We are a university research group that studies load carriage on foot, and we build our own test rigs.
We need a quasi-passive leg exoskeleton: the wearer supplies the motion, and the frame takes a rucksack's weight to the ground.

1. Carry a 30 kg rucksack with a base of 350 x 250 mm, on both legs or on one.
2. Take up the load at footfall with the knee bent by up to 25 degrees, and leave the knee free while the foot is in the air.
3. Bear 70 N m sideways at either hip, for standing on one leg.
4. Allow level walking, stairs and sitting on a chair. From the vertical, the line from hip to knee must swing 80 degrees forward and 12 back. The knee must bend 100 degrees from straight.
5. A loaded knee must not give way when power is lost or stopped. The wearer needs a stop control within reach of the hand, and a way to free each knee by hand without power. That hand control must survive a pull of 100 N.
6. Fit wearers from 1.70 to 1.80 m tall in their own shoes, up to 100 mm wide at the ball and 85 mm at the heel. We change leg length between test subjects with hand tools.
7. Weigh no more than 10 kg without the rucksack.
8. Measure no more than 650 mm across when the wearer stands with straight legs, so that it passes our doors.
9. Run for 8 hours on one charge, at a mean draw of 3 W.
10. Record the angle and the load of each knee.
11. Work indoors and on dry paths, in dust and sweat.
12. We need ten a year.

## Design

**What 30 kg does to a walking frame**

1. **Load cases.** The pack weighs 30 x 9.81 = 294 N. With a frame of about 11.5 kg, one leg bears 41.5 x 9.81 = 407 N. The side beams stand 450 mm apart so that the struts pass outside the thighs. On one leg the pack therefore leans inward with 294 N x 0.225 m = 66 N m. The pelvis frame adds 8, and the lifted leg up to 17 where its wearer doesn't carry it: 91 N m at worst, over the 70 asked. Centred on its shelf, the pack sits about 307 mm behind the hips and tips the pelvis back with 294 x 0.307 = 90 N m.

2. **Shelf and side beams.** The shelf is 410 x 334 mm, in 4 mm 6061 pocketed down to a 1.2 mm skin. It stands on two ribs behind a 30 x 50 crossbeam. The side beams are 30 x 30 x 1.5 tube in 6061. If one beam took all 90 N m, it would see about 70 MPa at its spring-hanger holes.

**Struts that change length without wobble**

3. **Two tubes, one behind the other.** A telescoping strut would need an inner tube of 26.7 mm with 0.3 mm of play. Over a 50 mm overlap that is 0.34 degrees, or 2.5 mm at the far end of a 425 mm shank. Tubes side by side would add 30 mm per leg and bring the width to 647 mm, which leaves 3 mm at the door. So two 30 mm tubes stand in line, bolted through plates at 10 mm pitch. The thigh shortens by 20 mm and the shank by 50.

4. **Crush sleeves.** The long bolts would squeeze a 1.5 mm wall flat. In the struts, each sleeve enters through a wider hole in one wall, bears on the far wall, and moves with its bolt.

5. **Forked joints.** Plate cheeks in 7075 hold each pivot in plain bushes. They are 3 mm thick, except the outer ones at hip (4 mm) and knee (5 mm), which each step pulls.

**A hip that leans, turns and still sits down**

6. **Sideways lean.** The hip block swings on two 12 mm trunnions. Inward, it leans on a rubber buffer 25.5 mm from the axis: 70 / 0.0255 = 2.7 kN on 50 x 10 mm, or 5.5 MPa. A 12 mm bridge ties this force to both beam plugs. At 8 degrees the block meets solid metal.

7. **Rotation.** A 16 mm case-hardened stem runs in two needle cups 17 mm apart, at 70 / 0.017 = 4.1 kN each. With its 8 mm bore it sees 186 MPa in bending.

8. **Tipping.** A 300 N gas spring behind each hip acts 102 mm from the pivot with the thigh tubes upright. That gives 31 N m at nominal force, and about 35 once compressed. Fixed straight to the thigh, the spring would have to span 179 to 306 mm. A unit with that 127 mm stroke is about 192 mm long when closed, so it doesn't fit. I put the spring on a separate lever that lies on the thigh through the stride. At 42 degrees the spring runs out and the thigh goes on alone. The belt and the pack's own straps carry the rest of the tipping moment.

**A knee that holds by shape**

9. **Spring first, then a catch.** A 1,200 N gas spring on a 46 mm lever resists bending with 56 N m at first, about 70 after 10 degrees and 85 after 20. A catch couples it to the thigh in stance only.

10. **Ratchet, not friction.** At a 22 mm radius, 85 N m is 3.9 kN round the rim. A greasy friction surface at 0.1 would need 39 kN of clamping. A 55-tooth wheel, module 0.8, holds at any friction and catches every 6.5 degrees. Its pawl bears 85 / (0.022 x cos 34) = 4.7 kN, so both are 16MnCr5, case-hardened.

11. **Shaft bearings.** The 14 mm shaft runs in PEEK bushes. At an estimated 6 kN on 14 x 7 mm they see 61 MPa, against a rating of 150.

12. **Servo.** Lifting the pawl asks 0.1 N m at the servo, which is rated at 0.3 and stalls at 0.9. Above an estimated 22 N m at the knee it can't draw the pawl. A coil spring returns the pawl and has to turn the dead servo back, so loss of power should latch the knee.

13. **Hand release.** A 107 mm lever pulls the pawl by a Bowden cable. A disc spring holds the lever up by friction, for sitting or walking home.

**Ground contact beside the shoe**

14. **Short ground foot.** A 117 mm tube beside the heel takes the load directly. The ankle bends freely and rolls 10 degrees each way. A 3 mm stirrup in 7075 joins tube and shoe, and a rubber sole lets the shoe roll off. The price comes after heel-off, when the strut hangs on the instep strap with an estimated 730 N and twists the ankle. The strap therefore loops round metal on both sides. To spare the ankle, the ground foot must hold the strut up by itself until the other foot lands.

**Power and signals**

15. **Supply.** A 7.4 V, 3.5 Ah pack sits under the shelf. One 12 mm conduit per leg loops ahead of the hip with slack for its swing. The stop button stands on the right side beam and cuts only the servo supply.

16. **Measurement.** A magnetic ring reads the knee's angle, and a strain gauge on the thigh tube its moment. The main board is to log both on a 16 MB memory chip, which isn't in the model yet.

**Making ten a year**

- Tubes: sawn and drilled in jigs, with a milled slot in each rear shank tube.
- Plates and cheeks: cut by laser, with close holes drilled or reamed in jigs. Hip and knee cheeks also have milled edges.
- Hip blocks, tongues, plugs and knee housings: milled, with corner radii to suit the cutter.
- Knee housing and cover: pin holes reamed together, as three loaded pins must line up. They stay a pair.
- Shafts and stems: turned, hardened and ground. Wheels: hobbed.
- Cuff brackets, heel cups, caps and cases: PA12 printed from powder, with no tooling. Metal sleeves take the bolts' squeeze through the cuff flanges.
- Bought: gas springs, ball joints, bushes, needle cups, servos, buckles, battery.

**Assembly and service**

1. Press bushes and pins into their pieces, each hip's pin through its spring lever.
2. Join crossbeam, corner blocks, back plate and ribs. Add the tray with its electrics, then the shelf and the belt.
3. Build each side beam round its hip block, and close it with plates and bridge.
4. Fill each knee housing, grease it and screw on its cover.
5. Hang each thigh on its hip, clamp the knee's tube to it, and fit the hip spring at its full length. Join the rear shank tube to the knee. Drop in the release wire before the knee module goes on.
6. Fit crank and knee spring, also at full length, then the front shank tube. Add the hand release, and set the wire's slack at its barrel.
7. Add feet with their bindings, then cuffs and cables, and zero the encoders.

Leg length changes at the clamp and tie bolts. A spare knee cover comes with its housing.

**Check against the brief**

1. 30 kg pack: base fits, 350 x 250 mm on the 410 x 274 behind the shelf's notch; walking under load to be tested.
2. Footfall at 25 degrees: missed on paper, and to be tested. After 6.5 degrees of free travel the knee needs 407 N x 0.107 m = 44 N m, plus about 14 from the hip spring. That is just over the spring's 56. Load and spring then rise almost together, so the knee may sink 10 to 20 degrees more. It needs a stronger spring, worked out for footfall's shock, and a catch, shaft and cheeks to match. In swing the lifted pawl frees it.
3. 70 N m sideways: to be tested, above all the buffer's life. Buffer, bridge, stem, cups and cheeks must first be worked out for the 91 N m that one leg can meet.
4. Joint angles: met. Hip 98 forward and 16 back, for 80 and 12 asked; knee 130, or about 118 with the shortest thigh, for 100. Stairs and sitting: to be tested, as the hip springs hang down beside the seat.
5. Stop and hand release: fitted. Power loss latches the knee unless its hand lever is up, provided that the pawl's spring can turn a dead servo back. That is to be tested, and so is how far a loaded knee then sinks, as under 2. Pull of 100 N: missed on paper if the pawl is held fast. The lever's root sees about 130 MPa, but the wire's line at first passes only 3 mm from the pivot, so the wire would take over 3 kN, while a 1.2 mm wire breaks near 1.2. A spring between lever and wire must limit this, and the whole is to be tested.
6. Shoes: met, with 115 mm clear at the ball and 99 at the heel, for shoes of 100 and 85. Leg length: to be tested on the tallest wearers; the 70 mm of adjustment covers the 50 or so needed.
7. Mass: missed. Pelvis 3.7 kg plus two legs at 3.9 gives about 11.5 kg. I know no cheap cure, as all the tubes together weigh only about 1.5 kg, and a stronger knee and a new foot add more: will you take a heavier frame, or pay for a lighter redesign?
8. Width: met, 587 mm of the 650 allowed, over the release levers' screws.
9. Eight hours: to be tested. 25.9 Wh / 3 W = 8.6 hours. Losses and ageing of 7% use up that margin, so it needs a larger pack.
10. Recording: sensors fitted, memory chip still to be added. Four 2-byte values at 50 readings a second would fill a log of 64 kB in under three minutes. Eight hours take 400 x 28,800 = 11.5 million bytes, which 16 MB would hold. Accuracy to be tested.
11. Dust and sweat: to be tested. The knee is greased and closed.
12. Ten a year: met by processes without moulds, though some knee shafts will need fitting by hand.

Trade-offs that still need a guard: the ratchet has no overload slip, so a stumble runs the gas spring to its end. A rubber-faced stop on the shank must meet the crank first, with pawl and shaft proved at a stumble's peak moment. The frame also stays upright only on its wearer, so a stand must hold it by the crossbeam, with its pack, while it is put on or taken off.

The model that follows has none of these changes yet. Knee spring, crank stop, ground foot, stand, release wire, battery, memory chip and the hip's sums for 91 N m hold up its release, and mass awaits your answer.

design.py (build123d, millimetres) builds the pieces and their assembly, and ends with product, the parts list, where each made piece names the folder of its shop programs. Its other words: bodies: what moves as one, the first standing still; joins: how the copies of a body hold; joints: a tree, each at 0 in the pose drawn; stops: copies that meet at the end of a range; loops: pins that close a linkage; followers: pushed along until they touch; springs: their two ends; cables: drawn only; order: each copy with the way it comes from, and how far; show: about six seconds of the product at work; stands: false if it is held, hung or bolted down; bends: pressed aside as the other moves; carries: the load of its use; yearly: how many are made in a year; spec: the ratings, loads, sizes and flows of such a product; drives: what moves each axis; tools: tool points with their payload; balances: it walks, flies, swims or balances; tolerances: datums, sizes and fits that matter, by piece. Part 1 of 4:

FILE: design.py
"""Quasi-passive leg exoskeleton for a 30 kg backpack. x points backward, y to the wearer's right, z up.
Leg pieces are drawn for the right leg, where +y is outboard; the left leg mirrors their places."""

from collections import defaultdict
from functools import cache
from math import acos, asin, atan2, cos, degrees, hypot, radians, remainder, sin, tan
from typing import NamedTuple

from build123d import *


# ---- Axes
HIP_HALF_SPAN = 225
HIP_DROP = 63  # from the abduction axis to the hip pivot
THIGH_LENGTH, SHANK_LENGTH = 365, 425
ANKLE_HEIGHT = 100
ROLL_HEIGHT = 49
# Angles are those of the tubes: at hip 0 the line from hip to knee leans 8.6 degrees forward, and at knee -10 the strut is straight
ABDUCTION_RANGE, ROTATION_RANGE, HIP_RANGE = (-8, 25), (-15, 30), (-25, 90)
KNEE_RANGE, ANKLE_RANGE, ROLL_RANGE = (-10, 120), (-20, 30), (-10, 10)
PELVIS_PITCH = 2
STANCE = {"left": (-4.5, 4, -6, 24), "right": (1, 14, 16.5, 20)}  # abduction, rotation, hip, knee
PAYLOAD_KG = 30

# ---- Tube, crush sleeves and bolt holes
TUBE, TUBE_CORNER = 30, 1.5
WALL = 1.5
HALF = TUBE / 2
PLUG, PLUG_EDGE = TUBE - 2 * WALL - 0.3, 1  # plugs are milled this much under the measured bore of the tube's lot, and clear its corners
CLAMP_LENGTH, BOLT_PITCH = 50, 30
# Bolts clamp metal only: a sleeve enters by a wider hole in one wall, bears on the far wall, and is moved with its bolt
STRUT_SLEEVE, HIP_SLEEVE, RIB_SLEEVE, SLEEVE_PLAY = (8, 5.1), (10, 6.1), (12, 6.6), 0.1  # outside and bore
FLANGE_SLEEVE, FLANGE_COLLAR, FLANGE_COLLAR_T = 9, 13, 1  # takes a bolt's squeeze through a nylon flange, which lies under its collar
LINER_LENGTH = BOLT_PITCH - STRUT_SLEEVE[0] - 0.4
CLEAR = {3: 3.4, 4: 4.5, 5: 5.5, 6: 6.6, 8: 9}
PITCH = {3: 0.5, 4: 0.7, 5: 0.8, 6: 1, 8: 1.25, 12: 1.5}
SINK = {3: 6.8, 4: 9}  # for ISO 10642 heads
TAP_DEPTH = {"rib": 14, "shelf": 7.5, "tray": 8.5, "stud": 10, "cover": 7, "module": 10, "crank": 12, "post": 11, "saddle": 8.5, "stem": 10}
PLATE = 3
LEAD_IN, MOUTH = 0.5, 0.4  # chamfers of shafts and of bores
MILL_RADIUS = 4.2  # hollow corners of milled outlines

# ---- Cheeks, pivots and stops, alike at hip, knee and ankle
CHEEK, HIP_DISC, LEG_DISC = 3, 40, 36
# At hip and knee each step pulls the outer cheek, with 1.9 and 3.1 kN, and presses the inner one. Their milled throats then bear 140 and 150 MPa.
OUTER_HIP_CHEEK, OUTER_KNEE_CHEEK, THROAT, CHEEK_CORNER = 4, 5, 16, 3
TUBE_START = 40  # from a pivot to its tube's end
CHEEK_BOLTS = (TUBE_START + 10, TUBE_START + 10 + BOLT_PITCH)
HIP_BOLT, LEG_BOLT, BOLT_PLAY = 6, 5, 0.1  # close fits, as these bolts carry the strut's moment in shear
CLAMP_HOLE = 5 + BOLT_PLAY  # the same at the shank's clamp
CHEEK_TAIL = 95
PIN, PIN_LENGTH, BUSH_SEAT, BUSH_PLAY = 12, 40, 14, 0.05  # ISO 2338 pin in flanged plain bushes 12 x 14, seats H7
PIN_SEAT, DOWEL_PRESS = PIN - 0.04, 0.03  # pressed
STOP_RADIUS, STOP_ANGLE, STOP_PIN, STOP_SEAT, STOP_SLEEVE = 31, 30, 7, 5, 10
STOP_SLEEVE_LENGTH, STOP_PLAY = TUBE - 2, 0.08
TONGUE, TONGUE_CORE, LUG_WIDTH, LUG_REACH = 22, 18, 10, 34
SPACER_D = 24
SPACER = HALF - 1 - TONGUE / 2

# ---- Struts: two tubes, one behind the other
THIGH_REAR_X = HALF - HIP_DISC
KNEE_X = THIGH_REAR_X - TUBE
THIGH_REAR_END, THIGH_FRONT_TOP = -292, -112
THIGH_CLAMP, THIGH_TIE, TIE_HEIGHT = -137, -242, 20  # the tie lies above the sweep of the knee's crank
ROW_PITCH, ROW_START, ROW_COUNT = 10, -172, 12
SHANK_REAR_X = LEG_DISC - HALF
SHANK_FRONT_X = SHANK_REAR_X - TUBE
ANKLE_X = SHANK_FRONT_X + SHANK_REAR_X
SHANK_REAR_END, SHANK_FRONT_TOP, SHANK_CLAMP = -286, -153, -195
SHANK_SLOT = (-100, -152, 4)  # top, bottom, width
THIGH_STEPS, SHANK_STEPS = 2, 5  # of one pitch, for wearers down to 1,650 mm; the shortest thigh bends to 108 degrees
DRIVER_HOLE = 11.5  # lets an M6 button head pass
CAP = 3

# ---- Side beam and hip block
BEAM_FRONT, BEAM_REAR = -75, 238
YOKE_FRONT, YOKE_REAR, YOKE_TOP, YOKE_CORNER = -77, 99, 46, 25
WINDOW_HALF, WINDOW_TOP = 27, 20
PLUG_LENGTH, PLUG_SCREWS, PLUG_SCREW_Z, PLUG_BORE, TRUNNION_BUSH = 42, (17, 36), 8, 9, 11
PLUG_HOLE = 5 + BOLT_PLAY  # a close fit, as these screws carry the pack's sideways moment in shear
CAP_BOLTS, CAP_BOLT_Z, CAP_WALL, CAP_MOUTH = (-45, 10, 65), 39, 2, 35
CAP_SCREWS, CAP_SCREW, CAP_SCREW_LENGTH = ((-65, 25), (-38, 26), (-16, 31), (0, 31), (16, 31), (38, 26)), 2.9, 9.5
CAP_BOSS, CAP_BOSS_DEPTH, CAP_PILOT = 7, 5, 2.3
TURRET_X, TURRET_TOP = -20, 60  # the stop button stands on the right cap, ahead of the hip and under the hanging hand
BLOCK_HALF, BLOCK_OUT, BLOCK_IN, BLOCK_STEP = WINDOW_HALF - 1.1, 24, 19.5, 14
BLOCK_TOP = (WINDOW_TOP - BLOCK_OUT * sin(radians(ABDUCTION_RANGE[1]))) / cos(radians(ABDUCTION_RANGE[1]))
BLOCK_SHOULDER = (WINDOW_TOP + BLOCK_IN * sin(radians(ABDUCTION_RANGE[0]))) / cos(radians(ABDUCTION_RANGE[0]))
TRUNNION_LENGTH, TRUNNION_DEPTH = 22, 10  # in blind seats
# On one leg the pack leans the pelvis onto a buffer of 95 Shore A polyurethane rubber: 70 N m at 5 degrees, with 18% of squeeze
BUFFER, BUFFER_Y, WING_IN, WING_T = (50, 10, 12), -25.5, 32, 9
WING_TOP = WINDOW_TOP - BUFFER[2]
BRIDGE_T, BRIDGE_LEG, BRIDGE_TOP = 12, 14, 33
# Two full-complement needle cups HN1612, 17 between centres, take those 70 N m as 4.1 kN each, under a quarter of their static rating
STEM, STEM_CUP, STEM_BEARING, STEM_SPAN, STEM_PRESS, STEM_DEPTH = 16, 22, 12, 17, 0.03, 24
STEM_SEAT = STEM_CUP - 0.035  # R6, as a drawn cup needs in light metal
STEM_HEAD, STEM_HEAD_T, STEM_WASHER, STEM_BORE, STEM_BORE_DEPTH = 25, 2.6, 26, 8, 39
STEM_FLOOR = STEM_SPAN + STEM_BEARING - HALF
HIP_TONGUE, TONGUE_SLOT, SLOT_ROOF = TUBE - 2, 12.2, 14.5  # the spring lever swings in the slot, with 0.3 of play
SWIVEL_PIN, SWIVEL_LENGTH, SWIVEL_RADIUS, SWIVEL_DEPTH, SWIVEL_HOLE = 5, 14, 18, 5, 11
TONGUE_TOP = HIP_DROP - HALF - 1
NECK = (-18, 23)
CONDUIT, CONDUIT_Z, TIE_X, TIE_Z, GLAND_HEIGHT, CLIP_TURN = 12, 27, 158, -101, 22, 40
PAIRED = 1.6  # off centre, where the stop button's cable shares the right gland and conduit

# ---- Crossbeam, shelf and tray
CROSS_X, CROSS_HEIGHT = 213, 50
CROSS_Z = HALF + CROSS_HEIGHT / 2
CROSS_FRONT, CROSS_REAR = CROSS_X - HALF, CROSS_X + HALF
TENON_LENGTH, TENON_HOLES = 55, (30, 45, 60)  # from the side beam's axis
CORNER_WINDOW = (-2, 5, 18, 32)  # y, z, width, height
GUSSET_FRONT, GUSSET_TOP, GUSSET_SCREWS = 184, 20, (35, 55)
GUSSET_HOLES, BEAM_HOLE_X = ((189, 8), (189, -8)), 150
SHELF_FRONT, SHELF_REAR, SHELF_HALF, SHELF_T, SHELF_FALL, SHELF_Z = -88, 246, 205, 4, 6, 68  # x from the crossbeam's rear face
SHELF_SCREWS, SHELF_WINDOW = (25, 100, 175), (70, 53, 160, 88)  # x, y, length, width
SHELF_SKIN, SHELF_RIM, SHELF_POCKET_CORNER = 1.2, 6, 10  # it is pocketed from below
RIB_Y, RIB_T, RIB_LENGTH, RIB_FOOT, RIB_BOLTS = 110, 10, 195, 122, (25, 55)
RIB_GLAND, RIB_WINDOW = (42, 38), (56, 94, 21, 49)
LONG_THREAD = 15  # the rib's gland lines its hole right through
TRAY_Z, TRAY_T, TRAY_LENGTH, TRAY_SCREWS = 13, 1, 148, (25, 105)
BACK_X, BACK_WEB_Y, BACK_HALF, BACK_BEND, BACK_HEIGHT, BACK_WINDOW = 120, 97, 122, 3, 64, (140, 24)  # the wearer's back is 110 behind his hips
BELT_Z, BELT_X, BELT_SLOT = 85, BACK_X + 15, (4, 52)
BOARD_T = 1.6
MAIN_BOARD, MAIN_BOARD_AT, MAIN_HOLES, POST_HEIGHT = (84, 60), (344, -174), ((-36, -25), (-36, 25), (26, -25), (26, 25)), 18
MAIN_PLUGS = {"left": (-24, 17), "right": (-9, 17), "battery": (5, 17), "switch": (16, 17), "stop": (35, 14), "charge": (35, -4)}
BATTERY, BATTERY_AT, BATTERY_SCREW = (38, 70, 19), (330, 0), 27  # two 18650 cells
PANEL_AT, PANEL, PANEL_SCREW_X = (331, 188), (62, 30, 30), 24
PANEL_X = {"switch": -8, "charge": 14}


# ---- Gas springs on ball joints to the sizes of DIN 71803 and 71805; the knee's tilt 18 degrees each way, the hip's are wide-angle ones and tilt 25
class Gas(NamedTuple):
    rod: int
    body: int
    body_length: int
    stroke: int
    newtons: int
    ball: int
    thread: int
    reach: int  # from the stud's collar to its ball's centre
    socket: int


HIP_GAS, KNEE_GAS = Gas(6, 15, 135, 110, 300, 10, 6, 11, 20), Gas(10, 22, 110, 60, 1200, 13, 8, 13, 30)
GAS_GUIDE, GAS_PISTON, STUD_THREAD, END_THREAD = 12, 6, 8, 8
# Each hip spring lies in its strut's mid-plane, and gives 48 N m at hip -25, 35 at 0 and 24 at 25: through a stride the pair bears
# 47 to 65 N m of the pack's tipping moment of 85 to 100, and the padded belt and the pack's own straps bear the rest.
HIP_BALL_UPPER, HIP_BALL_LOWER, HIP_SPRING_LENGTH = (138, -33), (18, -164), 286
UPPER_STUD_ANGLE, LOWER_STUD_ANGLE = 52, 63  # square to the spring in the middle of its swing, so that no socket tilts over 23 degrees
HANGER_T, HANGER_SCREWS, HANGER_DEPTH, STUD_LAND = 10, (101, 112), 11, 7
# The lever lies on the thigh through the whole stride. Near hip 42 the spring runs out into its oil cushion, and for stairs and sitting the thigh goes on alone.
SPRING_LEVER_T, SPRING_LEVER_HUB, SPRING_LEVER_GAP = 10, 11, 7  # faced to its thickness
LEVER_BUFFER, LEVER_GUARD = (22, 3), (92, 5)  # length and thickness of the rubber on its heel
CRANK_BALL, KNEE_BALL = (45, 89), (49, -146)
CRANK_T, CRANK_Y, CRANK_HUB, CRANK_EYE, CRANK_WIDTHS, CRANK_WASHER = 8, 21, 12, 7.5, (17, 12), (6.4, 18, 1.6)
LUG_Y, LUG_T, LUG_SCREW = (-6, 12), 9, 22
CRANK_BALL_Y, KNEE_BALL_Y = CRANK_Y + CRANK_T + KNEE_GAS.reach, LUG_Y[1] + KNEE_GAS.reach
KNEE_SPRING_LENGTH = hypot(CRANK_BALL[0] - KNEE_BALL[0], CRANK_BALL_Y - KNEE_BALL_Y, CRANK_BALL[1] - KNEE_BALL[1])
CRANK_ARM, KNEE_ARM = hypot(*CRANK_BALL), hypot(*KNEE_BALL)
CRANK_OPEN, CRANK_SHUT = (
    degrees(acos((CRANK_ARM**2 + KNEE_ARM**2 + (CRANK_BALL_Y - KNEE_BALL_Y) ** 2 - (KNEE_SPRING_LENGTH - s) ** 2) / (2 * CRANK_ARM * KNEE_ARM))) for s in (0, KNEE_GAS.stroke)
)
CRANK_SWING = CRANK_OPEN - CRANK_SHUT

# ---- Knee ratchet, about the knee axis; angles run from straight down toward the rear
# Bending the knee drives a tooth of the wheel against the pawl, which holds by its shape at any friction; stretching it clicks past.
# At 85 N m the pawl bears 4.7 kN, and the root of a case-hardened tooth 560 MPa of the 860 that it endures for good.
# The housing is packed with lithium grease and shut by the cover, set in sealant, by both bushes, and by a gasket under the module.
CASE_HALF, COVER_T, CASE_FRONT, CASE_TOP, CASE_WAIST, CASE_FLAT, CASE_FILLET = 14, 3, -41, 38, 25.5, -28, 5.4
COVER_Y = CASE_HALF - COVER_T
STUB_TOP, STUB_BOLTS, MODULE_SCREWS, MODULE_SCREW_Y = 86, (50, 70), (64, 76), 7
ROOM_RADIUS, ROOM_FLOOR, CHAMBER_FLOOR, CHAMBER_TOP, CHANNEL = 23.3, -10.5, 5, 35, (-36.5, -19)
TEETH, TOOTH, FLANK = 55, 0.8, 25  # number, module and pressure angle: the knee is caught every 6.5 degrees
WHEEL_RADIUS, TOOTH_ANGLE = TEETH * TOOTH / 2, 360 / TEETH
WHEEL_HALF, WHEEL_RECESS, WHEEL_HOLE, WHEEL_HOLE_RADIUS = 10, 37, 6.5, 14.3
# The wheel's web and the shaft's collar lie between the flanges of two plain bushes, which bear up to 6 kN while the shaft stands still
COLLAR_HALF, WEB_HALF, HOUSING_BUSH, BUSH_BOSS, BUSH_FLANGE = 6, 5.95, 7, 24, 20
BOSS_Y = CASE_HALF - HOUSING_BUSH
SHAFT, SHAFT_SEAT, SHAFT_FLANGE, SHAFT_COLLAR = 14, 16, 22, 17
WHEEL_HEX, CRANK_HEX, HEX_PLAY = 15, 12, 0.02
QUENCH_RADIUS = 0.5  # inside corners of hardened pieces
PAWL_ANGLE, PAWL_LENGTH, PAWL_DRAW = 198, 13, 9  # its pin lies this many degrees outside the tooth's line of thrust, so the load draws it in
PAWL_BITE, PAWL_FACE, PAWL_PLAY, PAWL_LIFT = 0.55, 3.5, 0.25, 16  # below and above the pitch circle; in the gap; degrees
PAWL_PIN, PAWL_BORE, PAWL_HUB, PAWL_ROOM, PAWL_FILLET = 8, 8.04, 7, 0.6, 2.6
PAWL_ARM_Y, TAIL_TOP, TAIL_WIDTHS, TAIL_GAP = 5.5, 59.5, (6, 3), 0.8  # the servo pushes its tail forward, and at rest stands clear of it
SPUR_X, SPUR_Z, SPUR_EYE = -34, (27, 31.5), 2.4  # its spur lies on the spring, and the hand release's wire pulls it down
SPUR_Y = (PAWL_ARM_Y + WHEEL_HALF) / 2
PAWL_SPRING, PAWL_SPRING_LENGTHS = (0.8, 5.3, 14), (26.5, 20)  # wire, outside, active coils; free and fitted: 21 N, and 32 with the pawl lifted
WELL, WELL_FOOT, WELL_FLOOR, SHEATH_SOCKET, WIRE_HOLE = 6, 9, SPUR_Z[0] - PAWL_SPRING_LENGTHS[1], 4, 1.5
COVER_SCREWS, COVER_DOWELS, DOWEL, DOWEL_LENGTH, DOWEL_HOLE = ((-17, -24.5), (-0.5, 33)), ((-1, -29.5), (7, 33)), 4, 10, 8.5
HEAD_RADIUS, HEAD_ANGLE, HEAD, HEAD_POCKET, MAGNET_RING = 23, 255, (12, 8, 2), 2.3, (42, 50, 0.8)
LEAD_WAY, LEAD_GROOVE = ((-25.5, 9.5), (-33, 18), (-33, 30), (-29, 40)), 4.4
GASKET_T, GASKET_RIM = 1.5, 2.8  # closed-cell foam, squeezed to 1

# ---- Knee module
MODULE_X, MODULE_Y, MODULE_Z, MODULE_WALL, LID_T = (-41, -HALF), (-37, 17), (39, 100), 2, 2
MODULE_MID_Y, MODULE_MID_Z = sum(MODULE_Y) / 2, sum(MODULE_Z) / 2
LID_SCREWS = (23.5, 27)
PANE, PANE_AT, PANE_T = (21, 38), (-28, 61), 2
GLAND_AT = (-28, -19)
SERVO, SERVO_AT, SERVO_TOP, SERVO_SHAFT, SERVO_EAR_Y, SERVO_EAR_PITCH = (12.6, 30, 29), (-23.5, 62), 1.5, 7, -5, 35
SERVO_BOSS, HORN, HORN_STUD, HORN_REST, HORN_SWING = 5, 7, 3, 30, 66
CHIN = ((-35, 3), (-30, -19), (17, MODULE_Z[0] + MODULE_WALL))  # covers the inner cheek's edge where the encoder's lead leaves
GAUGE, GAUGE_Z = (10, 6, 0.3), 93.8  # reads the knee's moment from the tube's front wall
KNEE_BOARD, KNEE_BOARD_Y, KNEE_HOLES, BOARD_GAP = (32, 50), -14, ((-12.5, 0), (12.5, 0)), 3
KNEE_PLUGS = {"trunk": (0, 20), "gauge": (-10.8, 16), "servo": (0, -21), "encoder": (10, -20.5)}

# ---- Hand release: lifting the lever pulls a wire, which enters the housing from below and lifts the pawl off its wheel and away from the servo
RELEASE_AT = (THIGH_REAR_X, THIGH_TIE)
POST_D, POST_TOP = 10, 55
LEVER_LENGTH, LEVER_T, LEVER_WIDTHS, LEVER_REST, LEVER_SWING, LEVER_WIRE = 107, 4, (11, 6), 25, 32, 12
LEVER_BORE, LEVER_EYE, LEVER_HUB, LEVER_FLANGE, LEVER_LUG = 9, 2, 19, 13, (6, 19)
# A disc spring of 540 N gives the lever 1.3 N m of friction: 12 N at its knob, and four times what the pawl's spring pulls when it is up
DISC_SPRING, DISC_SQUEEZE, FRICTION_T = (9.2, 18, 0.7, 1.2), 0.35, 0.5  # DIN 2093 B 18: bore, outside, thickness, free height
LEVER_SLACK, LEVER_STOP_X, LEVER_STOP_D = 7.5, -16, 6  # below the drawn angle the wire is slack
ARM_T, ARM_WIDTH, ARM_KNEE, BOSS_REACH, BOSS_D, BOSS_HEIGHT, BARREL_ANGLE, BARREL_LENGTH = 4, 11, (12, -45), 85, 11, 9, -10, 16
SHEATH, RELEASE_WIRE = 3, 1.2  # a lined sheath and a 1 x 19 wire
SHEATH_DROP, SHEATH_BEND = 8, 30  # its straight under the housing, and its tightest radius

# ---- Ground foot and binding, from the floor under the ankle
FOOT_FRONT, FOOT_REAR, TREAD_T, STIRRUP_T = -87, 30, 3, 3
FOOT_Z = TREAD_T + STIRRUP_T
SADDLE_Z, SADDLE_TOP, SADDLE_FRONT, SADDLE_CREST, SADDLE_WIDTH = FOOT_Z + TUBE, 60, -35, 15, 36
SADDLE_SCREWS = [(x, y) for x in (-30, 18) for y in (-9, 9)]
ROLL_PRESS = 0.03
ROLL_PIN, ROLL_SEAT, ROLL_NECK, RUBBER_T, NECK_HOLE, NECK_HOLE_Z = 10, 12, (-22, 6), 4, 14, -28
SADDLE_GAP = TONGUE / 2 / cos(radians(ROLL_RANGE[1])) + (SADDLE_TOP - ROLL_HEIGHT) * tan(radians(ROLL_RANGE[1]))
# The binding takes shoes to EU 45: 99 clear at the heel, 115 at the ball
SHOE_Y, STIRRUP_HALF, STIRRUP_ROOT, STIRRUP_BEND, EAR_TOP = -87, 30, -50, 15, 62
HEEL_X, HEEL_RADIUS, HEEL_TOP, HEEL_PAD_Z = 17, 52, 105, 95
BINDING_HALF, TOE_HALF = HEEL_RADIUS + 2 * PLATE, 62
ANCHOR_BEND, ANCHOR_RIVETS, CUP_RIVETS = 3, ((-16, -21.6), (0, -21.6), (16, -21.6)), ((4, 30), (14, 42))
# After heel-off the strut hangs on the instep strap, which then pulls with 730 N. Each end goes round a bar of metal, and is box-stitched to itself.
STRAP_SLOT, STRAP_BAR, STRAP_SEAM = (28, 3.5), 8, 40
SOLE_T, SOLE_FRONT, SOLE_REAR, SOLE_WIDTH, SOLE_BEND, SOLE_EAR, SOLE_EAR_TOP = 2, -175, 26, 50, 3, 28, 30
EAR_CORNER, SOLE_EAR_CORNER = 12, 10
SOLE_RIVETS, TOE_TREAD = ((-16, 0), (14, 0)), (50, 46)
INSTEP, TOE = ((-96, 126), 44, 120, BINDING_HALF), ((-178, 74), 29, 60, TOE_HALF)  # crown, slope, depth and half span of the slots or rivets

# ---- Cuffs: pads and webbing curve one way only, and both legs share one size
# A path lists (length, 0) for a straight and (radius, angle) for an arc, along the webbing's inner face; both are negative where it turns outward
WEBBING, WEBBING_T, SHELL_T, FOAM, FOOT_FOAM, PAD_CORNER = 25, 1.5, 3, 10, 6, 14
RIVET_HOLE, RIVET_END = 4.1, 10
CUFF_RADIUS, FOOT_RADIUS, EDGE_RADIUS = 78, 58, 12.5
BUCKLE_LENGTH, BUCKLE_LAP, SLIDER_LENGTH = 44, 10, 24  # a buckle's bars lie BUCKLE_LAP inside its ends
FOLD_RADIUS, SEWN_FOLD, TAILS = 3, 22, {"thigh": 150, "shank": 70, "instep": 47, "toe": 60, "belt": 260}  # the tails let each loop out
BAR, BAR_WALL, FLANGE_T = 24, 2.5, 6
FLANGE_RIB, FLANGE_RIB_HEIGHT = 16, 12
THIGH_CUFF_AT, THIGH_ARM_Z, THIGH_BAR_END, THIGH_PAD_HEIGHT, THIGH_PAD_RISE = (44, -128, -236), -187, -160, 92, 22
SHANK_CUFF_AT, SHANK_BAR_END, SHANK_PAD_HEIGHT = (-50, -112, -198), -158, 78
THIGH_SHELL = [(20, 0), (100, 75), (20, 0)]
THIGH_GAP = [(EDGE_RADIUS, 52.5), (6, 0)]
THIGH_PAD = [(16, 0), (CUFF_RADIUS, 156), (16, 0)]
THIGH_SLIDER_AT, THIGH_BUCKLE_AT = {"left": 88, "right": 44}, 139  # degrees along the front pad
SHANK_SHELL = [(20, 0), (66, 84), (20, 0)]
SHANK_GAP = [(EDGE_RADIUS, 32), (9, 0), (CUFF_RADIUS, degrees(BUCKLE_LENGTH / CUFF_RADIUS)), (9, 0), (EDGE_RADIUS, 30)]
SHANK_PAD = [(16, 0), (66, 88), (16, 0)]
FOOT_ARCH, FOOT_TAB, FOOT_PAD_WIDTH, INSTEP_SLIDER_AT, INSTEP_BUCKLE_AT = 50, 15, 80, -16, 25
FOOT_PAD = [(FOOT_TAB, 0), (FOOT_RADIUS, 2 * FOOT_ARCH), (FOOT_TAB, 0)]
HEEL_PAD = [(HEEL_RADIUS, 120)]
LOOSE_END = 55  # of the instep strap, beyond its slider
BELT_WIDTH, BELT_BACK, BELT_SIDE, BELT_RADII, BELT_BUCKLE = 50, 2 * BACK_WEB_Y + 2, 82, (68, 100), 64
BELT_OUT = BELT_BACK / 2 + BELT_RADII[0]
BELT_HALF = [(BELT_RADII[0], 90), (BELT_SIDE, 0), (BELT_RADII[1], 90), (BELT_OUT - BELT_RADII[1] - BELT_BUCKLE / 2 + BUCKLE_LAP, 0)]
BACK_FLAT = BACK_WEB_Y - PLATE - BACK_BEND
BELT_PAD_HALF = [(BELT_OUT - BACK_FLAT, 90), (BELT_SIDE + BELT_RADII[0] + BACK_FLAT + BACK_X - BELT_OUT - BELT_X, 0), (BELT_RADII[1], 90), (30, 0)]
BELT_PAD = [*BELT_PAD_HALF[::-1], (2 * BACK_FLAT, 0), *BELT_PAD_HALF]  # it lines the belt up to the buckle

ORIGIN = (0, 0, 0)
UP, DOWN, REAR, FRONT, OUT, IN = (0, 0, 1), (0, 0, -1), (1, 0, 0), (-1, 0, 0), (0, 1, 0), (0, -1, 0)
LOW = (Align.CENTER, Align.CENTER, Align.MIN)
HIGH = (Align.CENTER, Align.CENTER, Align.MAX)
CUT = Mode.SUBTRACT


# ---- Geometry shared by the pieces
def polar(radius, angle):
    """(x, z) at an angle from straight down toward the rear."""
    return radius * sin(radians(angle)), -radius * cos(radians(angle))


def beside(angle, radius, by):
    """(x, z) of a point that lies 'by' to the side of the ray at that angle."""
    (x, z), (dx, dz) = polar(radius, angle), polar(by, angle + 90)
    return x + dx, z + dz


def side_plane(y=0):
    """The x-z plane at y; its normal points inboard."""
    return Plane.XZ.offset(-y)


def kinks(sketch, hollow):
    """The sharp corners of a sketch in the making: the hollow ones, or those that stand out."""
    face, found = sketch.faces()[0], []
    for vertex in face.outer_wire().vertices():
        at = Vector(*vertex)
        ways = [e.tangent_at(0) if (e @ 0 - at).length < 1e-4 else -e.tangent_at(1) for e in face.outer_wire().edges() if min((e @ 0 - at).length, (e @ 1 - at).length) < 1e-4]
        between = ways[0] + ways[1]
        if between.length > 0.02 and face.is_inside(at + between.normalized() * 0.05) != hollow:
            found.append(vertex)
    return found


def rounded(corners, radius):
    """A polygon with its corners rounded; a third number is that corner's own radius."""
    with BuildSketch() as sketch:
        turning = sum(a[0] * b[1] - b[0] * a[1] for a, b in zip(corners, [*corners[1:], corners[0]]))
        Polygon(*[c[:2] for c in corners][:: 1 if turning > 0 else -1], align=None)
        for x, y, *own in corners:
            if r := own[0] if own else radius:
                fillet(sketch.vertices().sort_by_distance((x, y, 0))[0], r)
    return sketch.sketch


def block(x, y, z):
    """A box between two x, two y and two z."""
    with BuildPart() as part:
        with Locations((sum(x) / 2, sum(y) / 2, sum(z) / 2)):
            Box(abs(x[1] - x[0]), abs(y[1] - y[0]), abs(z[1] - z[0]))
    return part.part


def bore(d, at, way, depth, point=False):
    """What a drill of diameter d takes out from 'at' along 'way'."""
    with BuildPart() as part:
        with Locations(Plane(at, z_dir=way)):
            Cylinder(d / 2, depth, align=LOW)
            if point:
                with Locations((0, 0, depth)):
                    Cone(d / 2, 0, 0.3 * d, align=LOW)
    return part.part


def mouth(d, at, way):
    """The lead-in of a bore."""
    with BuildPart() as part:
        with Locations(Plane(at, z_dir=way)):
            Cone(d / 2 + MOUTH, d / 2, MOUTH, align=LOW)
    return part.part


def seat(d, at, way, depth, through=False, point=False):
    """A bore to H7 with its lead-in; a through one has two."""
    far = Vector(at) + Vector(way) * depth
    return [bore(d, at, way, depth, point), mouth(d, at, way), *([mouth(d, far, -Vector(way))] if through else [])]


def tapped(d, at, way, depth):
    """A blind thread, over its deeper core hole."""
    return [bore(d, at, way, depth), bore(round(d - PITCH[d], 1), at, way, depth + 3 * PITCH[d], point=True)]


def turned(profile):
    """A solid of revolution about z, from (radius, z) corners."""
    with BuildPart() as part:
        with BuildSketch(Plane.XZ):
            Polygon(*profile, align=None)
        revolve(axis=Axis.Z)
    return part.part


def plate(sketch, thickness):
    """A flat piece that stands in the x-z plane, half its thickness to each side."""
    with BuildPart() as part:
        with BuildSketch(Plane.XZ):
            add(sketch)
        extrude(amount=thickness / 2, both=True)
    return part.part


def hexagon_of(across):
    with BuildSketch() as sketch:
        RegularPolygon(across / 2, 6, major_radius=False)
    return sketch.sketch


def other_hand(right):
    with BuildPart() as part:
        add(right)
        mirror(about=Plane.XZ, mode=Mode.REPLACE)
    return part.part


def trace(path, start=(0, 0, 0)):
    """(x, z, heading) at the start of a path and after each of its stretches; arcs turn toward +z."""
    nodes = [start]
    for size, turn in path:
        x, z, heading = nodes[-1]
        a, b = radians(heading), radians(heading + turn)
        nodes.append((x + size * (sin(b) - sin(a) if turn else cos(a)), z + size * (cos(a) - cos(b) if turn else sin(a)), heading + turn))
    return nodes


def lead_in_of(path):
    """Where a symmetric path starts if its middle lies at the origin."""
    size, turn = path[len(path) // 2]
    x, z, heading = trace([(size, turn / 2) if turn else (size / 2, 0), *path[len(path) // 2 + 1:]])[-1]
    return -x, z, -heading


def closing(path):
    """The bend, straight and bend that lead from a path's end back to its start."""
    x, z, heading = trace(path)[-1]
    dx, dz = EDGE_RADIUS * sin(radians(heading)) - x, EDGE_RADIUS * (1 - cos(radians(heading))) - z
    course = degrees(atan2(dz, dx)) % 360
    return [(EDGE_RADIUS, course - heading), (hypot(dx, dz), 0), (EDGE_RADIUS, 360 - course)]


def band(path, inner, outer, width, corner=0, start=(0, 0, 0)):
    """A strip along a path, between two distances outside it, with its four corners rounded."""
    def outside(node, by):
        return node[0] + by * sin(radians(node[2])), node[1] - by * cos(radians(node[2]))

    nodes = trace(path, start)
    with BuildPart() as part:
        with BuildSketch(Plane.XZ):
            with BuildLine():
                for by in (inner, outer):
                    for (size, turn), a, b in zip(path, nodes, nodes[1:]):
                        if turn:
                            ThreePointArc(outside(a, by), outside(trace([(size, turn / 2)], a)[1], by), outside(b, by))
                        else:
                            Line(outside(a, by), outside(b, by))
                for end in (nodes[0], nodes[-1]):
                    Line(outside(end, inner), outside(end, outer))
            make_face()
        extrude(amount=width / 2, both=True)
        if corner:
            ends = [outside(end, (inner + outer) / 2) for end in (nodes[0], nodes[-1])]
            fillet([e for e in part.edges() if abs(e.center().Y) > width / 4 and any(hypot(e.center().X - x, e.center().Z - z) < 1e-3 for x, z in ends)], corner)
    return part.part


def square_tube(z0, z1, across=(), along=(), depth=TUBE, wider=()):
    """Tube along z. 'across' are holes along y as (d, x, z), 'along' are holes along x as (d, y, z); 'wider' are holes through one wall."""
    with BuildPart() as part:
        with BuildSketch(Plane.XY.offset(z0)):
            RectangleRounded(TUBE, depth, TUBE_CORNER)
            Rectangle(TUBE - 2 * WALL, depth - 2 * WALL, mode=CUT)
        extrude(amount=z1 - z0)
        add([bore(d, (x, -depth, z), OUT, 2 * depth) for d, x, z in across] + [bore(d, (-TUBE, y, z), REAR, 2 * TUBE) for d, y, z in along] + list(wider), mode=CUT)
    return part.part


def sleeve_holes(heights, way=OUT, sleeve=STRUT_SLEEVE, y=0):
    """The wider holes in the wall that faces 'way'."""
    return [bore(sleeve[0] + SLEEVE_PLAY, Vector(0, y, z) + Vector(way) * HALF, -Vector(way), WALL) for z in sorted(set(heights))]


def pair(middle):
    """The two bolts of a clamp."""
    return middle + BOLT_PITCH / 2, middle - BOLT_PITCH / 2


def stud_seat(ball, angle, by=0):
    """(x, z) on the face that bears a hip spring's stud, 'by' above the stud."""
    x, z = beside(angle, -HIP_GAS.reach, by)
    return ball[0] + x, ball[1] + z


def stud_axis(ball, angle):
    """Where such a stud enters its piece, and the way that it points."""
    (x, z), (dx, dz) = stud_seat(ball, angle), polar(1, angle)
    return (x, 0, z), (dx, 0, dz)


def m5(heights, d=CLEAR[5]):
    return [(d, 0, z) for z in sorted(set(heights))]


# ---- Pelvis
@cache
def make_crossbeam():
    """Drawn along z; its y is the pelvis's z."""
    end = HIP_HALF_SPAN - HALF
    ribs = [(z - CROSS_Z, s * RIB_Y) for z in RIB_BOLTS for s in (-1, 1)]
    with BuildPart() as part:
        add(square_tube(-end, end, along=m5(s * (HIP_HALF_SPAN - y) for y in TENON_HOLES for s in (-1, 1)) + [(CLEAR[6], y, z) for y, z in ribs], depth=CROSS_HEIGHT))
        add([hole for y, z in ribs for hole in sleeve_holes([z], FRONT, RIB_SLEEVE, y)], mode=CUT)
    return part.part


@cache
def make_crush_sleeve(outside, inside):
    return turned([(inside / 2, 0), (outside / 2 - MOUTH, 0), (outside / 2, MOUTH), (outside / 2, TUBE - WALL), (inside / 2, TUBE - WALL)])


FLANGE_SLEEVE_PROFILE = [
    (STRUT_SLEEVE[1] / 2, 0), (FLANGE_SLEEVE / 2 - MOUTH / 2, 0), (FLANGE_SLEEVE / 2, MOUTH), (FLANGE_SLEEVE / 2, FLANGE_T),
    (FLANGE_COLLAR / 2, FLANGE_T), (FLANGE_COLLAR / 2, FLANGE_T + FLANGE_COLLAR_T), (STRUT_SLEEVE[1] / 2, FLANGE_T + FLANGE_COLLAR_T),
]


@cache
def make_flange_sleeve():
    return turned(FLANGE_SLEEVE_PROFILE)


@cache
def make_corner_block():
    """Its head stands on the side beam; its tenon slides in the crossbeam to set the hip width."""
    high, tenon, tip = CROSS_HEIGHT / 2, (PLUG + CROSS_HEIGHT - TUBE) / 2, -HALF - TENON_LENGTH
    upper = [(HALF, high, 1), (-HALF + 4.5, high, 1), (-HALF + 2, tenon, MILL_RADIUS), (tip, tenon, 2)]
    with BuildPart() as part:
        with BuildSketch(Plane.YZ):
            add(rounded(upper + [(y, -z, r) for y, z, r in upper[::-1]], 0))
            with Locations(CORNER_WINDOW[:2]):
                RectangleRounded(*CORNER_WINDOW[2:], MILL_RADIUS, mode=CUT)
            with Locations(*[(-TENON_HOLES[1], s * 12.5) for s in (-1, 1)]):
                SlotOverall(42, 12, mode=CUT)
            with Locations(*[(-y, 0) for y in TENON_HOLES]):
                Circle(CLEAR[5] / 2, mode=CUT)
        extrude(amount=HALF, both=True)
        add([block((s * PLUG / 2, s * HALF), (tip, -HALF), (-high, high)) for s in (-1, 1)], mode=CUT)
        add([bore(8, (0, 0, -high), UP, high), *[bore(5, (0, HALF, z - CROSS_Z), IN, HALF) for z in GUSSET_SCREWS]], mode=CUT)
    return part.part


@cache
def make_gusset():
    top = HALF + CROSS_HEIGHT
    with BuildSketch() as sketch:
        add(rounded([(GUSSET_FRONT, -HALF), (BEAM_REAR, -HALF), (BEAM_REAR, GUSSET_TOP), (CROSS_REAR, GUSSET_TOP), (CROSS_REAR, top), (CROSS_FRONT, top), (CROSS_FRONT, GUSSET_TOP), (GUSSET_FRONT, GUSSET_TOP)], 2))
        with Locations(*[(x, 0) for x in pair(CROSS_X)], *[(CROSS_X, z) for z in GUSSET_SCREWS]):
            Circle(CLEAR[5] / 2, mode=CUT)
        with Locations(*GUSSET_HOLES):
            Circle(CLEAR[3] / 2, mode=CUT)
    return plate(sketch.sketch, PLATE)


SHELF_DOWN = (-sin(radians(SHELF_FALL)), 0, -cos(radians(SHELF_FALL)))


def shelf_line(s):
    """(x, z) of the shelf's underside, s behind the crossbeam's rear face."""
    return s * cos(radians(SHELF_FALL)), SHELF_Z - s * sin(radians(SHELF_FALL))


@cache
def make_shelf_rib():
    """x runs from the crossbeam's rear face."""
    tip, (x0, x1, z0, z1) = shelf_line(RIB_LENGTH), RIB_WINDOW
    with BuildSketch() as sketch:
        add(rounded([(0, TRAY_Z), (RIB_FOOT, TRAY_Z), (tip[0], tip[1] - 14), tip, shelf_line(0)], 2))
        add(rounded([(x0, z0), (x1, z0), (x1, z1), (x0, z1)], 5), mode=CUT)
        add(rounded([(112, 20), (160, 33), (160, 42), (112, 47)], 4), mode=CUT)
        with Locations(RIB_GLAND):
            Circle(6, mode=CUT)
    with BuildPart() as part:
        add(plate(sketch.sketch, RIB_T))
        for z in RIB_BOLTS:
            add(tapped(6, (0, 0, z), REAR, TAP_DEPTH["rib"]), mode=CUT)
        for x, z in map(shelf_line, SHELF_SCREWS):
            add(tapped(4, (x, 0, z), SHELF_DOWN, TAP_DEPTH["shelf"]), mode=CUT)
        for x in TRAY_SCREWS:
            add(tapped(4, (x, 0, TRAY_Z), UP, TAP_DEPTH["tray"]), mode=CUT)
    return part.part


SHELF_NOTCH = (-TUBE + 2, BACK_HALF + 3)


def shelf_pockets():
    """(x, y, length, width) of each: four bays outboard of each rib, and one behind each window."""
    rim, land, bays = SHELF_RIM, RIB_T / 2 + 3, 4
    pitch, inner = (SHELF_REAR - SHELF_FRONT - rim) / bays, SHELF_WINDOW[0] + SHELF_WINDOW[2] / 2 + 2 * rim
    spans = [(SHELF_FRONT + rim + k * pitch, SHELF_FRONT + (k + 1) * pitch, RIB_Y + land if k else SHELF_NOTCH[1] + rim, SHELF_HALF - rim) for k in range(bays)]
    spans.append((inner, SHELF_REAR - rim, rim / 2, RIB_Y - land))
    return [((x0 + x1) / 2, s * (y0 + y1) / 2, x1 - x0, y1 - y0) for x0, x1, y0, y1 in spans for s in (-1, 1)]


@cache
def make_shelf():
    right = [(SHELF_REAR, SHELF_HALF), (SHELF_FRONT, SHELF_HALF), (SHELF_FRONT, SHELF_NOTCH[1]), (*SHELF_NOTCH, 2)]
    with BuildPart() as part:
        with BuildSketch():
            add(rounded(right + [(x, -y, *r) for x, y, *r in right[::-1]], 6))
            with Locations(*[(SHELF_WINDOW[0], s * SHELF_WINDOW[1]) for s in (-1, 1)]):
                RectangleRounded(*SHELF_WINDOW[2:], 12, mode=CUT)  # under the pack, for its straps
        extrude(amount=SHELF_T)
        with BuildSketch():
            for x, y, *size in shelf_pockets():
                with Locations((x, y)):
                    RectangleRounded(*size, SHELF_POCKET_CORNER)
        extrude(amount=SHELF_T - SHELF_SKIN, mode=CUT)
        with Locations(*[(x, s * RIB_Y, SHELF_T) for x in SHELF_SCREWS for s in (-1, 1)]):
            CounterSinkHole(CLEAR[4] / 2, SINK[4] / 2, counter_sink_angle=90)
    return part.part


TRAY_POSTS = [(MAIN_BOARD_AT[0] + x, MAIN_BOARD_AT[1] + y) for x, y in MAIN_HOLES]
BATTERY_SCREWS = [(BATTERY_AT[0] + s * BATTERY_SCREW, BATTERY_AT[1]) for s in (-1, 1)]
PANEL_SCREWS = [(PANEL_AT[0] + s * PANEL_SCREW_X, PANEL_AT[1] - PANEL[1] + 6) for s in (-1, 1)]
TRAY_RIB_SCREWS = [(CROSS_REAR + x, s * RIB_Y) for x in TRAY_SCREWS for s in (-1, 1)]


@cache
def make_tray():
    with BuildPart() as part:
        with BuildSketch():
            with Locations((CROSS_REAR + TRAY_LENGTH / 2, 0)):
                RectangleRounded(TRAY_LENGTH, 2 * SHELF_HALF, 4)
            with Locations(*TRAY_RIB_SCREWS):
                Circle(CLEAR[4] / 2, mode=CUT)
            with Locations(*TRAY_POSTS, *BATTERY_SCREWS, *PANEL_SCREWS):
                Circle(CLEAR[3] / 2, mode=CUT)
            with Locations((CROSS_REAR + 38, 0)):
                RectangleRounded(50, 170, 10, mode=CUT)
            with Locations(*[(BATTERY_AT[0] + 4, s * 73) for s in (-1, 1)]):
                RectangleRounded(64, 50, 10, mode=CUT)
        extrude(amount=TRAY_T)
    return part.part


BACK_WEB = [  # x, lower and upper edge, where the webs begin and end their slope
    (BELT_X + BELT_SLOT[0] + 6, BELT_Z - BACK_HEIGHT / 2, BELT_Z + BACK_HEIGHT / 2), (CROSS_FRONT - 10, HALF, HALF + CROSS_HEIGHT),
]


def back_outline(front, rear, corner=0):
    """A web as seen from the side, drawn on to those two x."""
    (x0, low0, high0), (x1, low1, high1) = BACK_WEB
    return rounded([(front, low0, 0), (x0, low0), (x1, low1), (rear, low1, corner), (rear, high1, corner), (x1, high1), (x0, high0), (front, high0, 0)], 5)


@cache
def make_back_plate():
    """A hat section: its flanges lie on the crossbeam, and the belt runs through slots in its webs, which carry the pull on edge."""
    web, flange, outward = CROSS_FRONT - BACK_X - 2 * (PLATE + BACK_BEND), BACK_HALF - BACK_WEB_Y - BACK_BEND, -BACK_BEND - PLATE
    half = [(BACK_BEND, 90), (web, 0), (outward, -90), (flange, 0)]
    path = [*half[::-1], (2 * BACK_FLAT, 0), *half]
    with BuildPart() as part:
        add(band(path, 0, PLATE, 2 * (BELT_Z + BACK_HEIGHT), start=lead_in_of(path)).moved(Plane((BACK_X + PLATE, 0, 0), OUT, REAR).location))
        add(plate(back_outline(BACK_X - 1, CROSS_FRONT + 1), 4 * BACK_HALF), mode=Mode.INTERSECT)
        fillet([edge for edge in part.edges().filter_by(Axis.X) if abs(edge.center().Y) > BACK_HALF - 0.1], 5)
        with BuildSketch(Plane.XZ):
            with Locations((BELT_X + BELT_SLOT[0] / 2, BELT_Z)):
                RectangleRounded(*BELT_SLOT, 1)
        extrude(amount=BACK_HALF, both=True, mode=CUT)
        with BuildSketch(Plane.YZ.offset(BACK_X)):
            with Locations((0, BELT_Z)):
                SlotOverall(*BACK_WINDOW)
        extrude(amount=PLATE, mode=CUT)
        add([bore(CLEAR[6], (CROSS_FRONT, s * RIB_Y, z), FRONT, PLATE) for z in RIB_BOLTS for s in (-1, 1)], mode=CUT)
    return part.part


@cache
def make_battery_holder():
    long, wide, high = BATTERY
    with BuildPart() as part:
        Box(long + 4.6, wide + 4.6, high + 2, align=LOW)
        Box(2 * BATTERY_SCREW + 10, 14, 3, align=LOW)
        Box(long + 0.6, wide + 0.6, high, align=LOW, mode=CUT)
        Box(long - 12, wide - 20, high + 2, align=LOW, mode=CUT)
        add(block((-7, 7), (-wide, -wide / 4), (0, high - 4)), mode=CUT)  # the leads leave here
        add([bore(CLEAR[3], (s * BATTERY_SCREW, 0, 0), UP, 3) for s in (-1, 1)], mode=CUT)
    return part.part


@cache
def make_switch_panel():
    """Its face is at y = 0."""
    long, deep, high = PANEL
    with BuildPart() as part:
        add(block((-long / 2, long / 2), (-deep, 0), (0, 3)))
        add(block((-long / 2, long / 2), (-2, 0), (0, high)))
        with BuildSketch(*[Plane.YZ.offset(x) for x in (-long / 2, long / 2 - 2)]):
            Polygon((-deep / 2, 3), (0, 3), (0, high), align=None)
        extrude(amount=2)
        with Locations((PANEL_X["switch"], -1, high / 2 + 1)):
            Box(19.2, 2, 12.9, mode=CUT)  # rocker switch 21 x 15
        add(bore(8.2, (PANEL_X["charge"], 0, high / 2 + 1), IN, 2), mode=CUT)  # M8 socket
        add([bore(CLEAR[3], (s * PANEL_SCREW_X, 6 - deep, 0), UP, 3) for s in (-1, 1)], mode=CUT)
    return part.part


def board(size, holes, d):
    with BuildPart() as part:
        with BuildSketch():
            RectangleRounded(*size, 2)
            with Locations(*holes):
                Circle(d / 2, mode=CUT)
        extrude(amount=BOARD_T)
    return part.part


@cache
def make_main_board():
    return board(MAIN_BOARD, MAIN_HOLES, 3.2)

# ---- Side beam; its tubes are drawn along z, with their x upward
PLUG_HOLES = [(WINDOW_HALF + x, s * PLUG_SCREW_Z) for x in PLUG_SCREWS for s in (-1, 1)]


@cache
def make_rear_beam_tube():
    across, upright = [(PLUG_HOLE, z, x) for x, z in PLUG_HOLES] + m5([BEAM_HOLE_X, *pair(CROSS_X)]), [(CLEAR[8], 0, CROSS_X), *m5(HANGER_SCREWS)]
    return square_tube(WINDOW_HALF, BEAM_REAR, across, upright, wider=sleeve_holes(pair(CROSS_X)) + sleeve_holes(HANGER_SCREWS, REAR))


@cache
def make_front_beam_tube():
    return square_tube(WINDOW_HALF, -BEAM_FRONT, [(PLUG_HOLE, z, x) for x, z in PLUG_HOLES])


@cache
def make_trunnion_plug():
    with BuildPart() as part:
        with BuildSketch():
            RectangleRounded(PLUG, PLUG, 1.5)
        extrude(amount=PLUG_LENGTH)
        chamfer(part.faces().sort_by(Axis.Z)[-1].edges(), LEAD_IN)
        add([*seat(BUSH_SEAT, ORIGIN, UP, TRUNNION_BUSH + 2), bore(PLUG_BORE, ORIGIN, UP, PLUG_LENGTH)], mode=CUT)
        add([bore(5, (s * PLUG_SCREW_Z, -PLUG, z), OUT, 2 * PLUG) for z in PLUG_SCREWS for s in (-1, 1)], mode=CUT)
    return part.part


def yoke_outline(bottom):
    return rounded([(YOKE_FRONT, bottom, 0), (YOKE_REAR, bottom, 0), (YOKE_REAR, YOKE_TOP), (YOKE_FRONT, YOKE_TOP)], YOKE_CORNER)


@cache
def make_side_plate():
    """The window's upper edge is the hip block's stop."""
    with BuildSketch() as sketch:
        add(yoke_outline(-HALF))
        add(rounded([(-WINDOW_HALF - 1, -TUBE), (WINDOW_HALF + 1, -TUBE), (WINDOW_HALF + 1, WINDOW_TOP), (-WINDOW_HALF - 1, WINDOW_TOP)], 1.5), mode=CUT)
        fillet(kinks(sketch, hollow=False), 1.5)
        with Locations(*[(s * x, z) for x, z in PLUG_HOLES for s in (-1, 1)]):
            Circle(PLUG_HOLE / 2, mode=CUT)
        with Locations(*[(x, CAP_BOLT_Z) for x in CAP_BOLTS]):
            Circle(CLEAR[4] / 2, mode=CUT)
        with Locations(*CAP_SCREWS):
            Circle(CLEAR[3] / 2, mode=CUT)
    return plate(sketch.sketch, PLATE)


BRIDGE_SCREWS = [(s * x, z) for x, z in PLUG_HOLES[:2] for s in (-1, 1)]


@cache
def make_buffer_bridge():
    """Spans the inboard window, and takes the buffer's force straight to both plugs"""
    inner, outer = (PLUG_HOLES[0][0] + s * BRIDGE_LEG / 2 for s in (-1, 1))
    right = [(inner, WINDOW_TOP, 6), (inner, -HALF), (outer, -HALF), (outer, BRIDGE_TOP, 18)]
    with BuildSketch() as sketch:
        add(rounded(right + [(-x, *rest) for x, *rest in right[::-1]], 3))
        with Locations(*BRIDGE_SCREWS):
            Circle(PLUG_HOLE / 2, mode=CUT)
    return plate(sketch.sketch, BRIDGE_T)


@cache
def make_hip_buffer():
    with BuildPart() as part:
        with BuildSketch():
            RectangleRounded(*BUFFER[:2], 2)
        extrude(amount=BUFFER[2])
    return part.part


def beam_cap(side):
    """Spaces the side plates and roofs the conduit; the outer plate is screwed to it."""
    floor = WINDOW_TOP + 0.6
    with BuildPart() as part:
        add(plate(yoke_outline(floor), TUBE))
        inside = [(YOKE_FRONT + CAP_WALL, floor - 5, 0), (YOKE_REAR - CAP_WALL, floor - 5, 0), (YOKE_REAR - CAP_WALL, YOKE_TOP - CAP_WALL), (YOKE_FRONT + CAP_WALL, YOKE_TOP - CAP_WALL)]
        add(plate(rounded(inside, YOKE_CORNER - CAP_WALL), TUBE - 2 * CAP_WALL), mode=CUT)
        with BuildSketch(Plane.YZ):
            with Locations((0, CAP_MOUTH - 15)):
                SlotOverall(30, CONDUIT + 4, rotation=90)
        extrude(amount=2 * YOKE_REAR, both=True, mode=CUT)
        add([bore(10.6, (x, -HALF, CAP_BOLT_Z + 0.4), OUT, TUBE) for x in CAP_BOLTS])
        add([bore(CLEAR[4], (x, -HALF, CAP_BOLT_Z), OUT, TUBE) for x in CAP_BOLTS], mode=CUT)
        for d, mode in ((CAP_BOSS, Mode.ADD), (CAP_PILOT, CUT)):
            add([bore(d, (x, side * HALF, z), (0, -side, 0), CAP_BOSS_DEPTH) for x, z in CAP_SCREWS], mode=mode)
    return part.part


@cache
def make_beam_cap():
    return beam_cap(-1)


@cache
def make_stop_cap():
    """The right beam's cap, with a turret for the 16 mm stop button."""
    with BuildPart() as part:
        add(beam_cap(1))
        for inset, mode in ((0, Mode.ADD), (CAP_WALL, CUT)):
            with BuildSketch(Plane.XY.offset(YOKE_TOP - inset)):
                with Locations((TURRET_X, 0)):
                    RectangleRounded(TUBE - 2 * inset, TUBE - 2 * inset, 8 - inset)
            extrude(amount=TURRET_TOP - YOKE_TOP, mode=mode)
        add(bore(16.2, (TURRET_X, 0, TURRET_TOP), DOWN, CAP_WALL), mode=CUT)
    return part.part


def stem_boss():
    """Round the upper needle cup; it runs into the block's inboard shoulder."""
    right = [(BLOCK_HALF, -BLOCK_IN), (BLOCK_HALF, -BLOCK_STEP), (BLOCK_STEP, -BLOCK_STEP, 6.5), (BLOCK_STEP, BLOCK_STEP, BLOCK_STEP - 1)]
    return rounded(right + [(-x, *rest) for x, *rest in right[::-1]], 0)


@cache
def make_hip_block():
    """Cardan block: trunnions along x, the hip stem along z, the buffer's wing inboard. Each side of the wearer uses one of its two arc slots."""
    slot = SWIVEL_PIN + 0.4
    spare = degrees((slot - SWIVEL_PIN) / 2 / SWIVEL_RADIUS)
    first, sweep = -ROTATION_RANGE[0] - spare, ROTATION_RANGE[0] - ROTATION_RANGE[1] + 2 * spare
    with BuildPart() as part:
        with BuildSketch(Plane.XY.offset(-HALF)):
            add(rounded([(-BLOCK_HALF, -WING_IN), (BLOCK_HALF, -WING_IN), (BLOCK_HALF, BLOCK_OUT), (-BLOCK_HALF, BLOCK_OUT)], 2))
        extrude(amount=HALF + BLOCK_SHOULDER)
        add(block((-TUBE, TUBE), (-BLOCK_STEP, TUBE), (BLOCK_TOP, TUBE)), mode=CUT)
        with BuildSketch(Plane.XY.offset(BLOCK_TOP)):
            add(stem_boss())
        extrude(amount=STEM_FLOOR - BLOCK_TOP)
        add([block((-TUBE, TUBE), (-WING_IN, -BLOCK_IN), z) for z in ((-HALF, WING_TOP - WING_T), (WING_TOP, TUBE))], mode=CUT)
        add(seat(STEM_SEAT, (0, 0, -HALF), UP, HALF + STEM_FLOOR, through=True), mode=CUT)
        for s in (-1, 1):
            add(seat(PIN_SEAT, (s * BLOCK_HALF, 0, 0), (-s, 0, 0), TRUNNION_DEPTH + 0.5, point=True), mode=CUT)
        with BuildSketch(Plane.XY.offset(-HALF)):
            SlotArc(CenterArc((0, 0), SWIVEL_RADIUS, first, sweep, mode=Mode.PRIVATE), slot)
            SlotArc(CenterArc((0, 0), SWIVEL_RADIUS, 180 - first, -sweep, mode=Mode.PRIVATE), slot)
        extrude(amount=SWIVEL_DEPTH, mode=CUT)
    return part.part


STEM_END, STEM_NECK = -HALF - 1 - STEM_DEPTH, STEM_FLOOR + 1.1  # z from the abduction axis
STEM_PROFILE = [
    (0, STEM_END), (STEM / 2 - LEAD_IN, STEM_END), (STEM / 2, STEM_END + 1), (STEM / 2, STEM_NECK),
    (STEM_HEAD / 2, STEM_NECK), (STEM_HEAD / 2, STEM_NECK + STEM_HEAD_T), (0, STEM_NECK + STEM_HEAD_T),
]


@cache
def make_hip_stem():
    """The needle bearings' inner race. It is pressed onto the floor of its seat in the tongue, and held there by a screw from below."""
    with BuildPart() as part:
        add(turned(STEM_PROFILE))
        add([bore(STEM_BORE, (0, 0, STEM_NECK + STEM_HEAD_T), DOWN, STEM_BORE_DEPTH, point=True), *tapped(5, (0, 0, STEM_END), UP, TAP_DEPTH["stem"])], mode=CUT)
    return part.part


def stop_lug(angle, beyond):
    """The finger that the stop sleeve meets at that angle; it lies toward greater angles if beyond is 1."""
    with BuildSketch() as sketch:
        with Locations(Rot(0, 0, angle) * Pos(beyond * (STOP_SLEEVE + LUG_WIDTH) / 2, -LUG_REACH / 2)):
            Rectangle(LUG_WIDTH, LUG_REACH)
    return sketch.sketch


def soften(sketch):
    with BuildSketch() as soft:
        add(sketch)
        fillet(kinks(soft, hollow=True), MILL_RADIUS)
        fillet(kinks(soft, hollow=False), 1.5)
    return soft.sketch


@cache
def make_hip_tongue():
    extended, flexed = (-STOP_ANGLE - angle for angle in HIP_RANGE)
    with BuildSketch() as sketch:
        Circle(TONGUE_CORE)
        Polygon((NECK[0], 0), (TONGUE_CORE, 0), (NECK[1], TONGUE_TOP - 14), (NECK[1], TONGUE_TOP), (NECK[0], TONGUE_TOP), beside(flexed, LUG_REACH, -STOP_SLEEVE / 2 - LUG_WIDTH), align=None)
        add(stop_lug(extended, 1))
        add(stop_lug(flexed, -1))
    with BuildPart() as part:
        add(plate(soften(sketch.sketch), HIP_TONGUE))
        add(block((-HIP_DISC, HIP_DISC), (-TONGUE_SLOT / 2, TONGUE_SLOT / 2), (-HIP_DISC, SLOT_ROOF)), mode=CUT)
        add([*seat(PIN_SEAT, (0, HIP_TONGUE / 2, 0), IN, HIP_TONGUE, through=True), bore(CLEAR[5], (0, 0, SLOT_ROOF), UP, STEM_DEPTH)], mode=CUT)
        add(seat(STEM - STEM_PRESS, (0, 0, TONGUE_TOP), DOWN, STEM_DEPTH) + seat(SWIVEL_PIN - DOWEL_PRESS, (SWIVEL_RADIUS, 0, TONGUE_TOP), DOWN, SWIVEL_HOLE, point=True), mode=CUT)
    return part.part


# ---- Struts
def cheek_outline(disc, throat):
    """A disc with a tail on the tube, which is tangent to it at +x."""
    with BuildSketch() as sketch:
        Circle(disc)
        with Locations((disc - HALF, -CHEEK_TAIL / 2)):
            Rectangle(TUBE, CHEEK_TAIL)
        fillet(kinks(sketch, hollow=True), throat)
        fillet(kinks(sketch, hollow=False), CHEEK_CORNER)
    return sketch.sketch


def cheek(disc, bolt, bush_seat, thickness=CHEEK, throat=THROAT):
    with BuildPart() as part:
        add(plate(cheek_outline(disc, throat), thickness))
        add([bore(bolt + BOLT_PLAY, (disc - HALF, thickness / 2, -z), IN, thickness) for z in CHEEK_BOLTS], mode=CUT)
        for d, (x, z) in ((bush_seat, (0, 0)), (STOP_SEAT, polar(STOP_RADIUS, STOP_ANGLE))):
            add(seat(d, (x, thickness / 2, z), IN, thickness, through=True), mode=CUT)
    return part.part


@cache
def make_hip_cheek():
    return cheek(HIP_DISC, HIP_BOLT, BUSH_SEAT)


@cache
def make_outer_hip_cheek():
    return cheek(HIP_DISC, HIP_BOLT, BUSH_SEAT, OUTER_HIP_CHEEK)


@cache
def make_leg_cheek():
    return cheek(LEG_DISC, LEG_BOLT, BUSH_SEAT, throat=CHEEK_CORNER)


@cache
def make_knee_cheek():
    return cheek(LEG_DISC, LEG_BOLT, SHAFT_SEAT)


@cache
def make_outer_knee_cheek():
    return cheek(LEG_DISC, LEG_BOLT, SHAFT_SEAT, OUTER_KNEE_CHEEK)


SPACER_PROFILE = [(PIN / 2 + 0.1, 0), (SPACER_D / 2, 0), (SPACER_D / 2, SPACER - 0.05), (PIN / 2 + 0.1, SPACER - 0.05)]


@cache
def make_thrust_washer():
    return turned(SPACER_PROFILE)


STOP_END = [(STOP_PIN / 2, HALF - 0.1), ((STOP_SEAT - STOP_PLAY) / 2, HALF - 0.1), ((STOP_SEAT - STOP_PLAY) / 2, HALF + CHEEK - 0.3), (STOP_SEAT / 2 - 0.3, HALF + CHEEK), (0, HALF + CHEEK)]


@cache
def make_stop_pin():
    """Its shoulders keep it between the cheeks, which lift off it."""
    return turned([(r, -z) for r, z in STOP_END[::-1]] + STOP_END)


@cache
def make_stop_sleeve():
    with BuildPart() as part:
        Cylinder(STOP_SLEEVE / 2, STOP_SLEEVE_LENGTH)
        Cylinder((STOP_PIN + 0.1) / 2, TUBE, mode=CUT)
    return part.part


@cache
def make_tube_liner():
    """Fills the side beam under the corner's M8 screw; a sleeve at each end holds it in place."""
    with BuildPart() as part:
        with BuildSketch():
            RectangleRounded(PLUG, PLUG, 1.5)
        extrude(amount=LINER_LENGTH / 2, both=True)
        chamfer(part.faces().sort_by(Axis.Z)[0].edges(), LEAD_IN)
        add(bore(CLEAR[8], (-HALF, 0, 0), REAR, TUBE), mode=CUT)
    return part.part


def adjustable(clamp, steps):
    """The holes of a front tube, which slides up past that clamp."""
    return [z - k * ROW_PITCH for z in pair(clamp) for k in range(steps + 1)]


FORK_BOLTS = [-z for z in CHEEK_BOLTS]
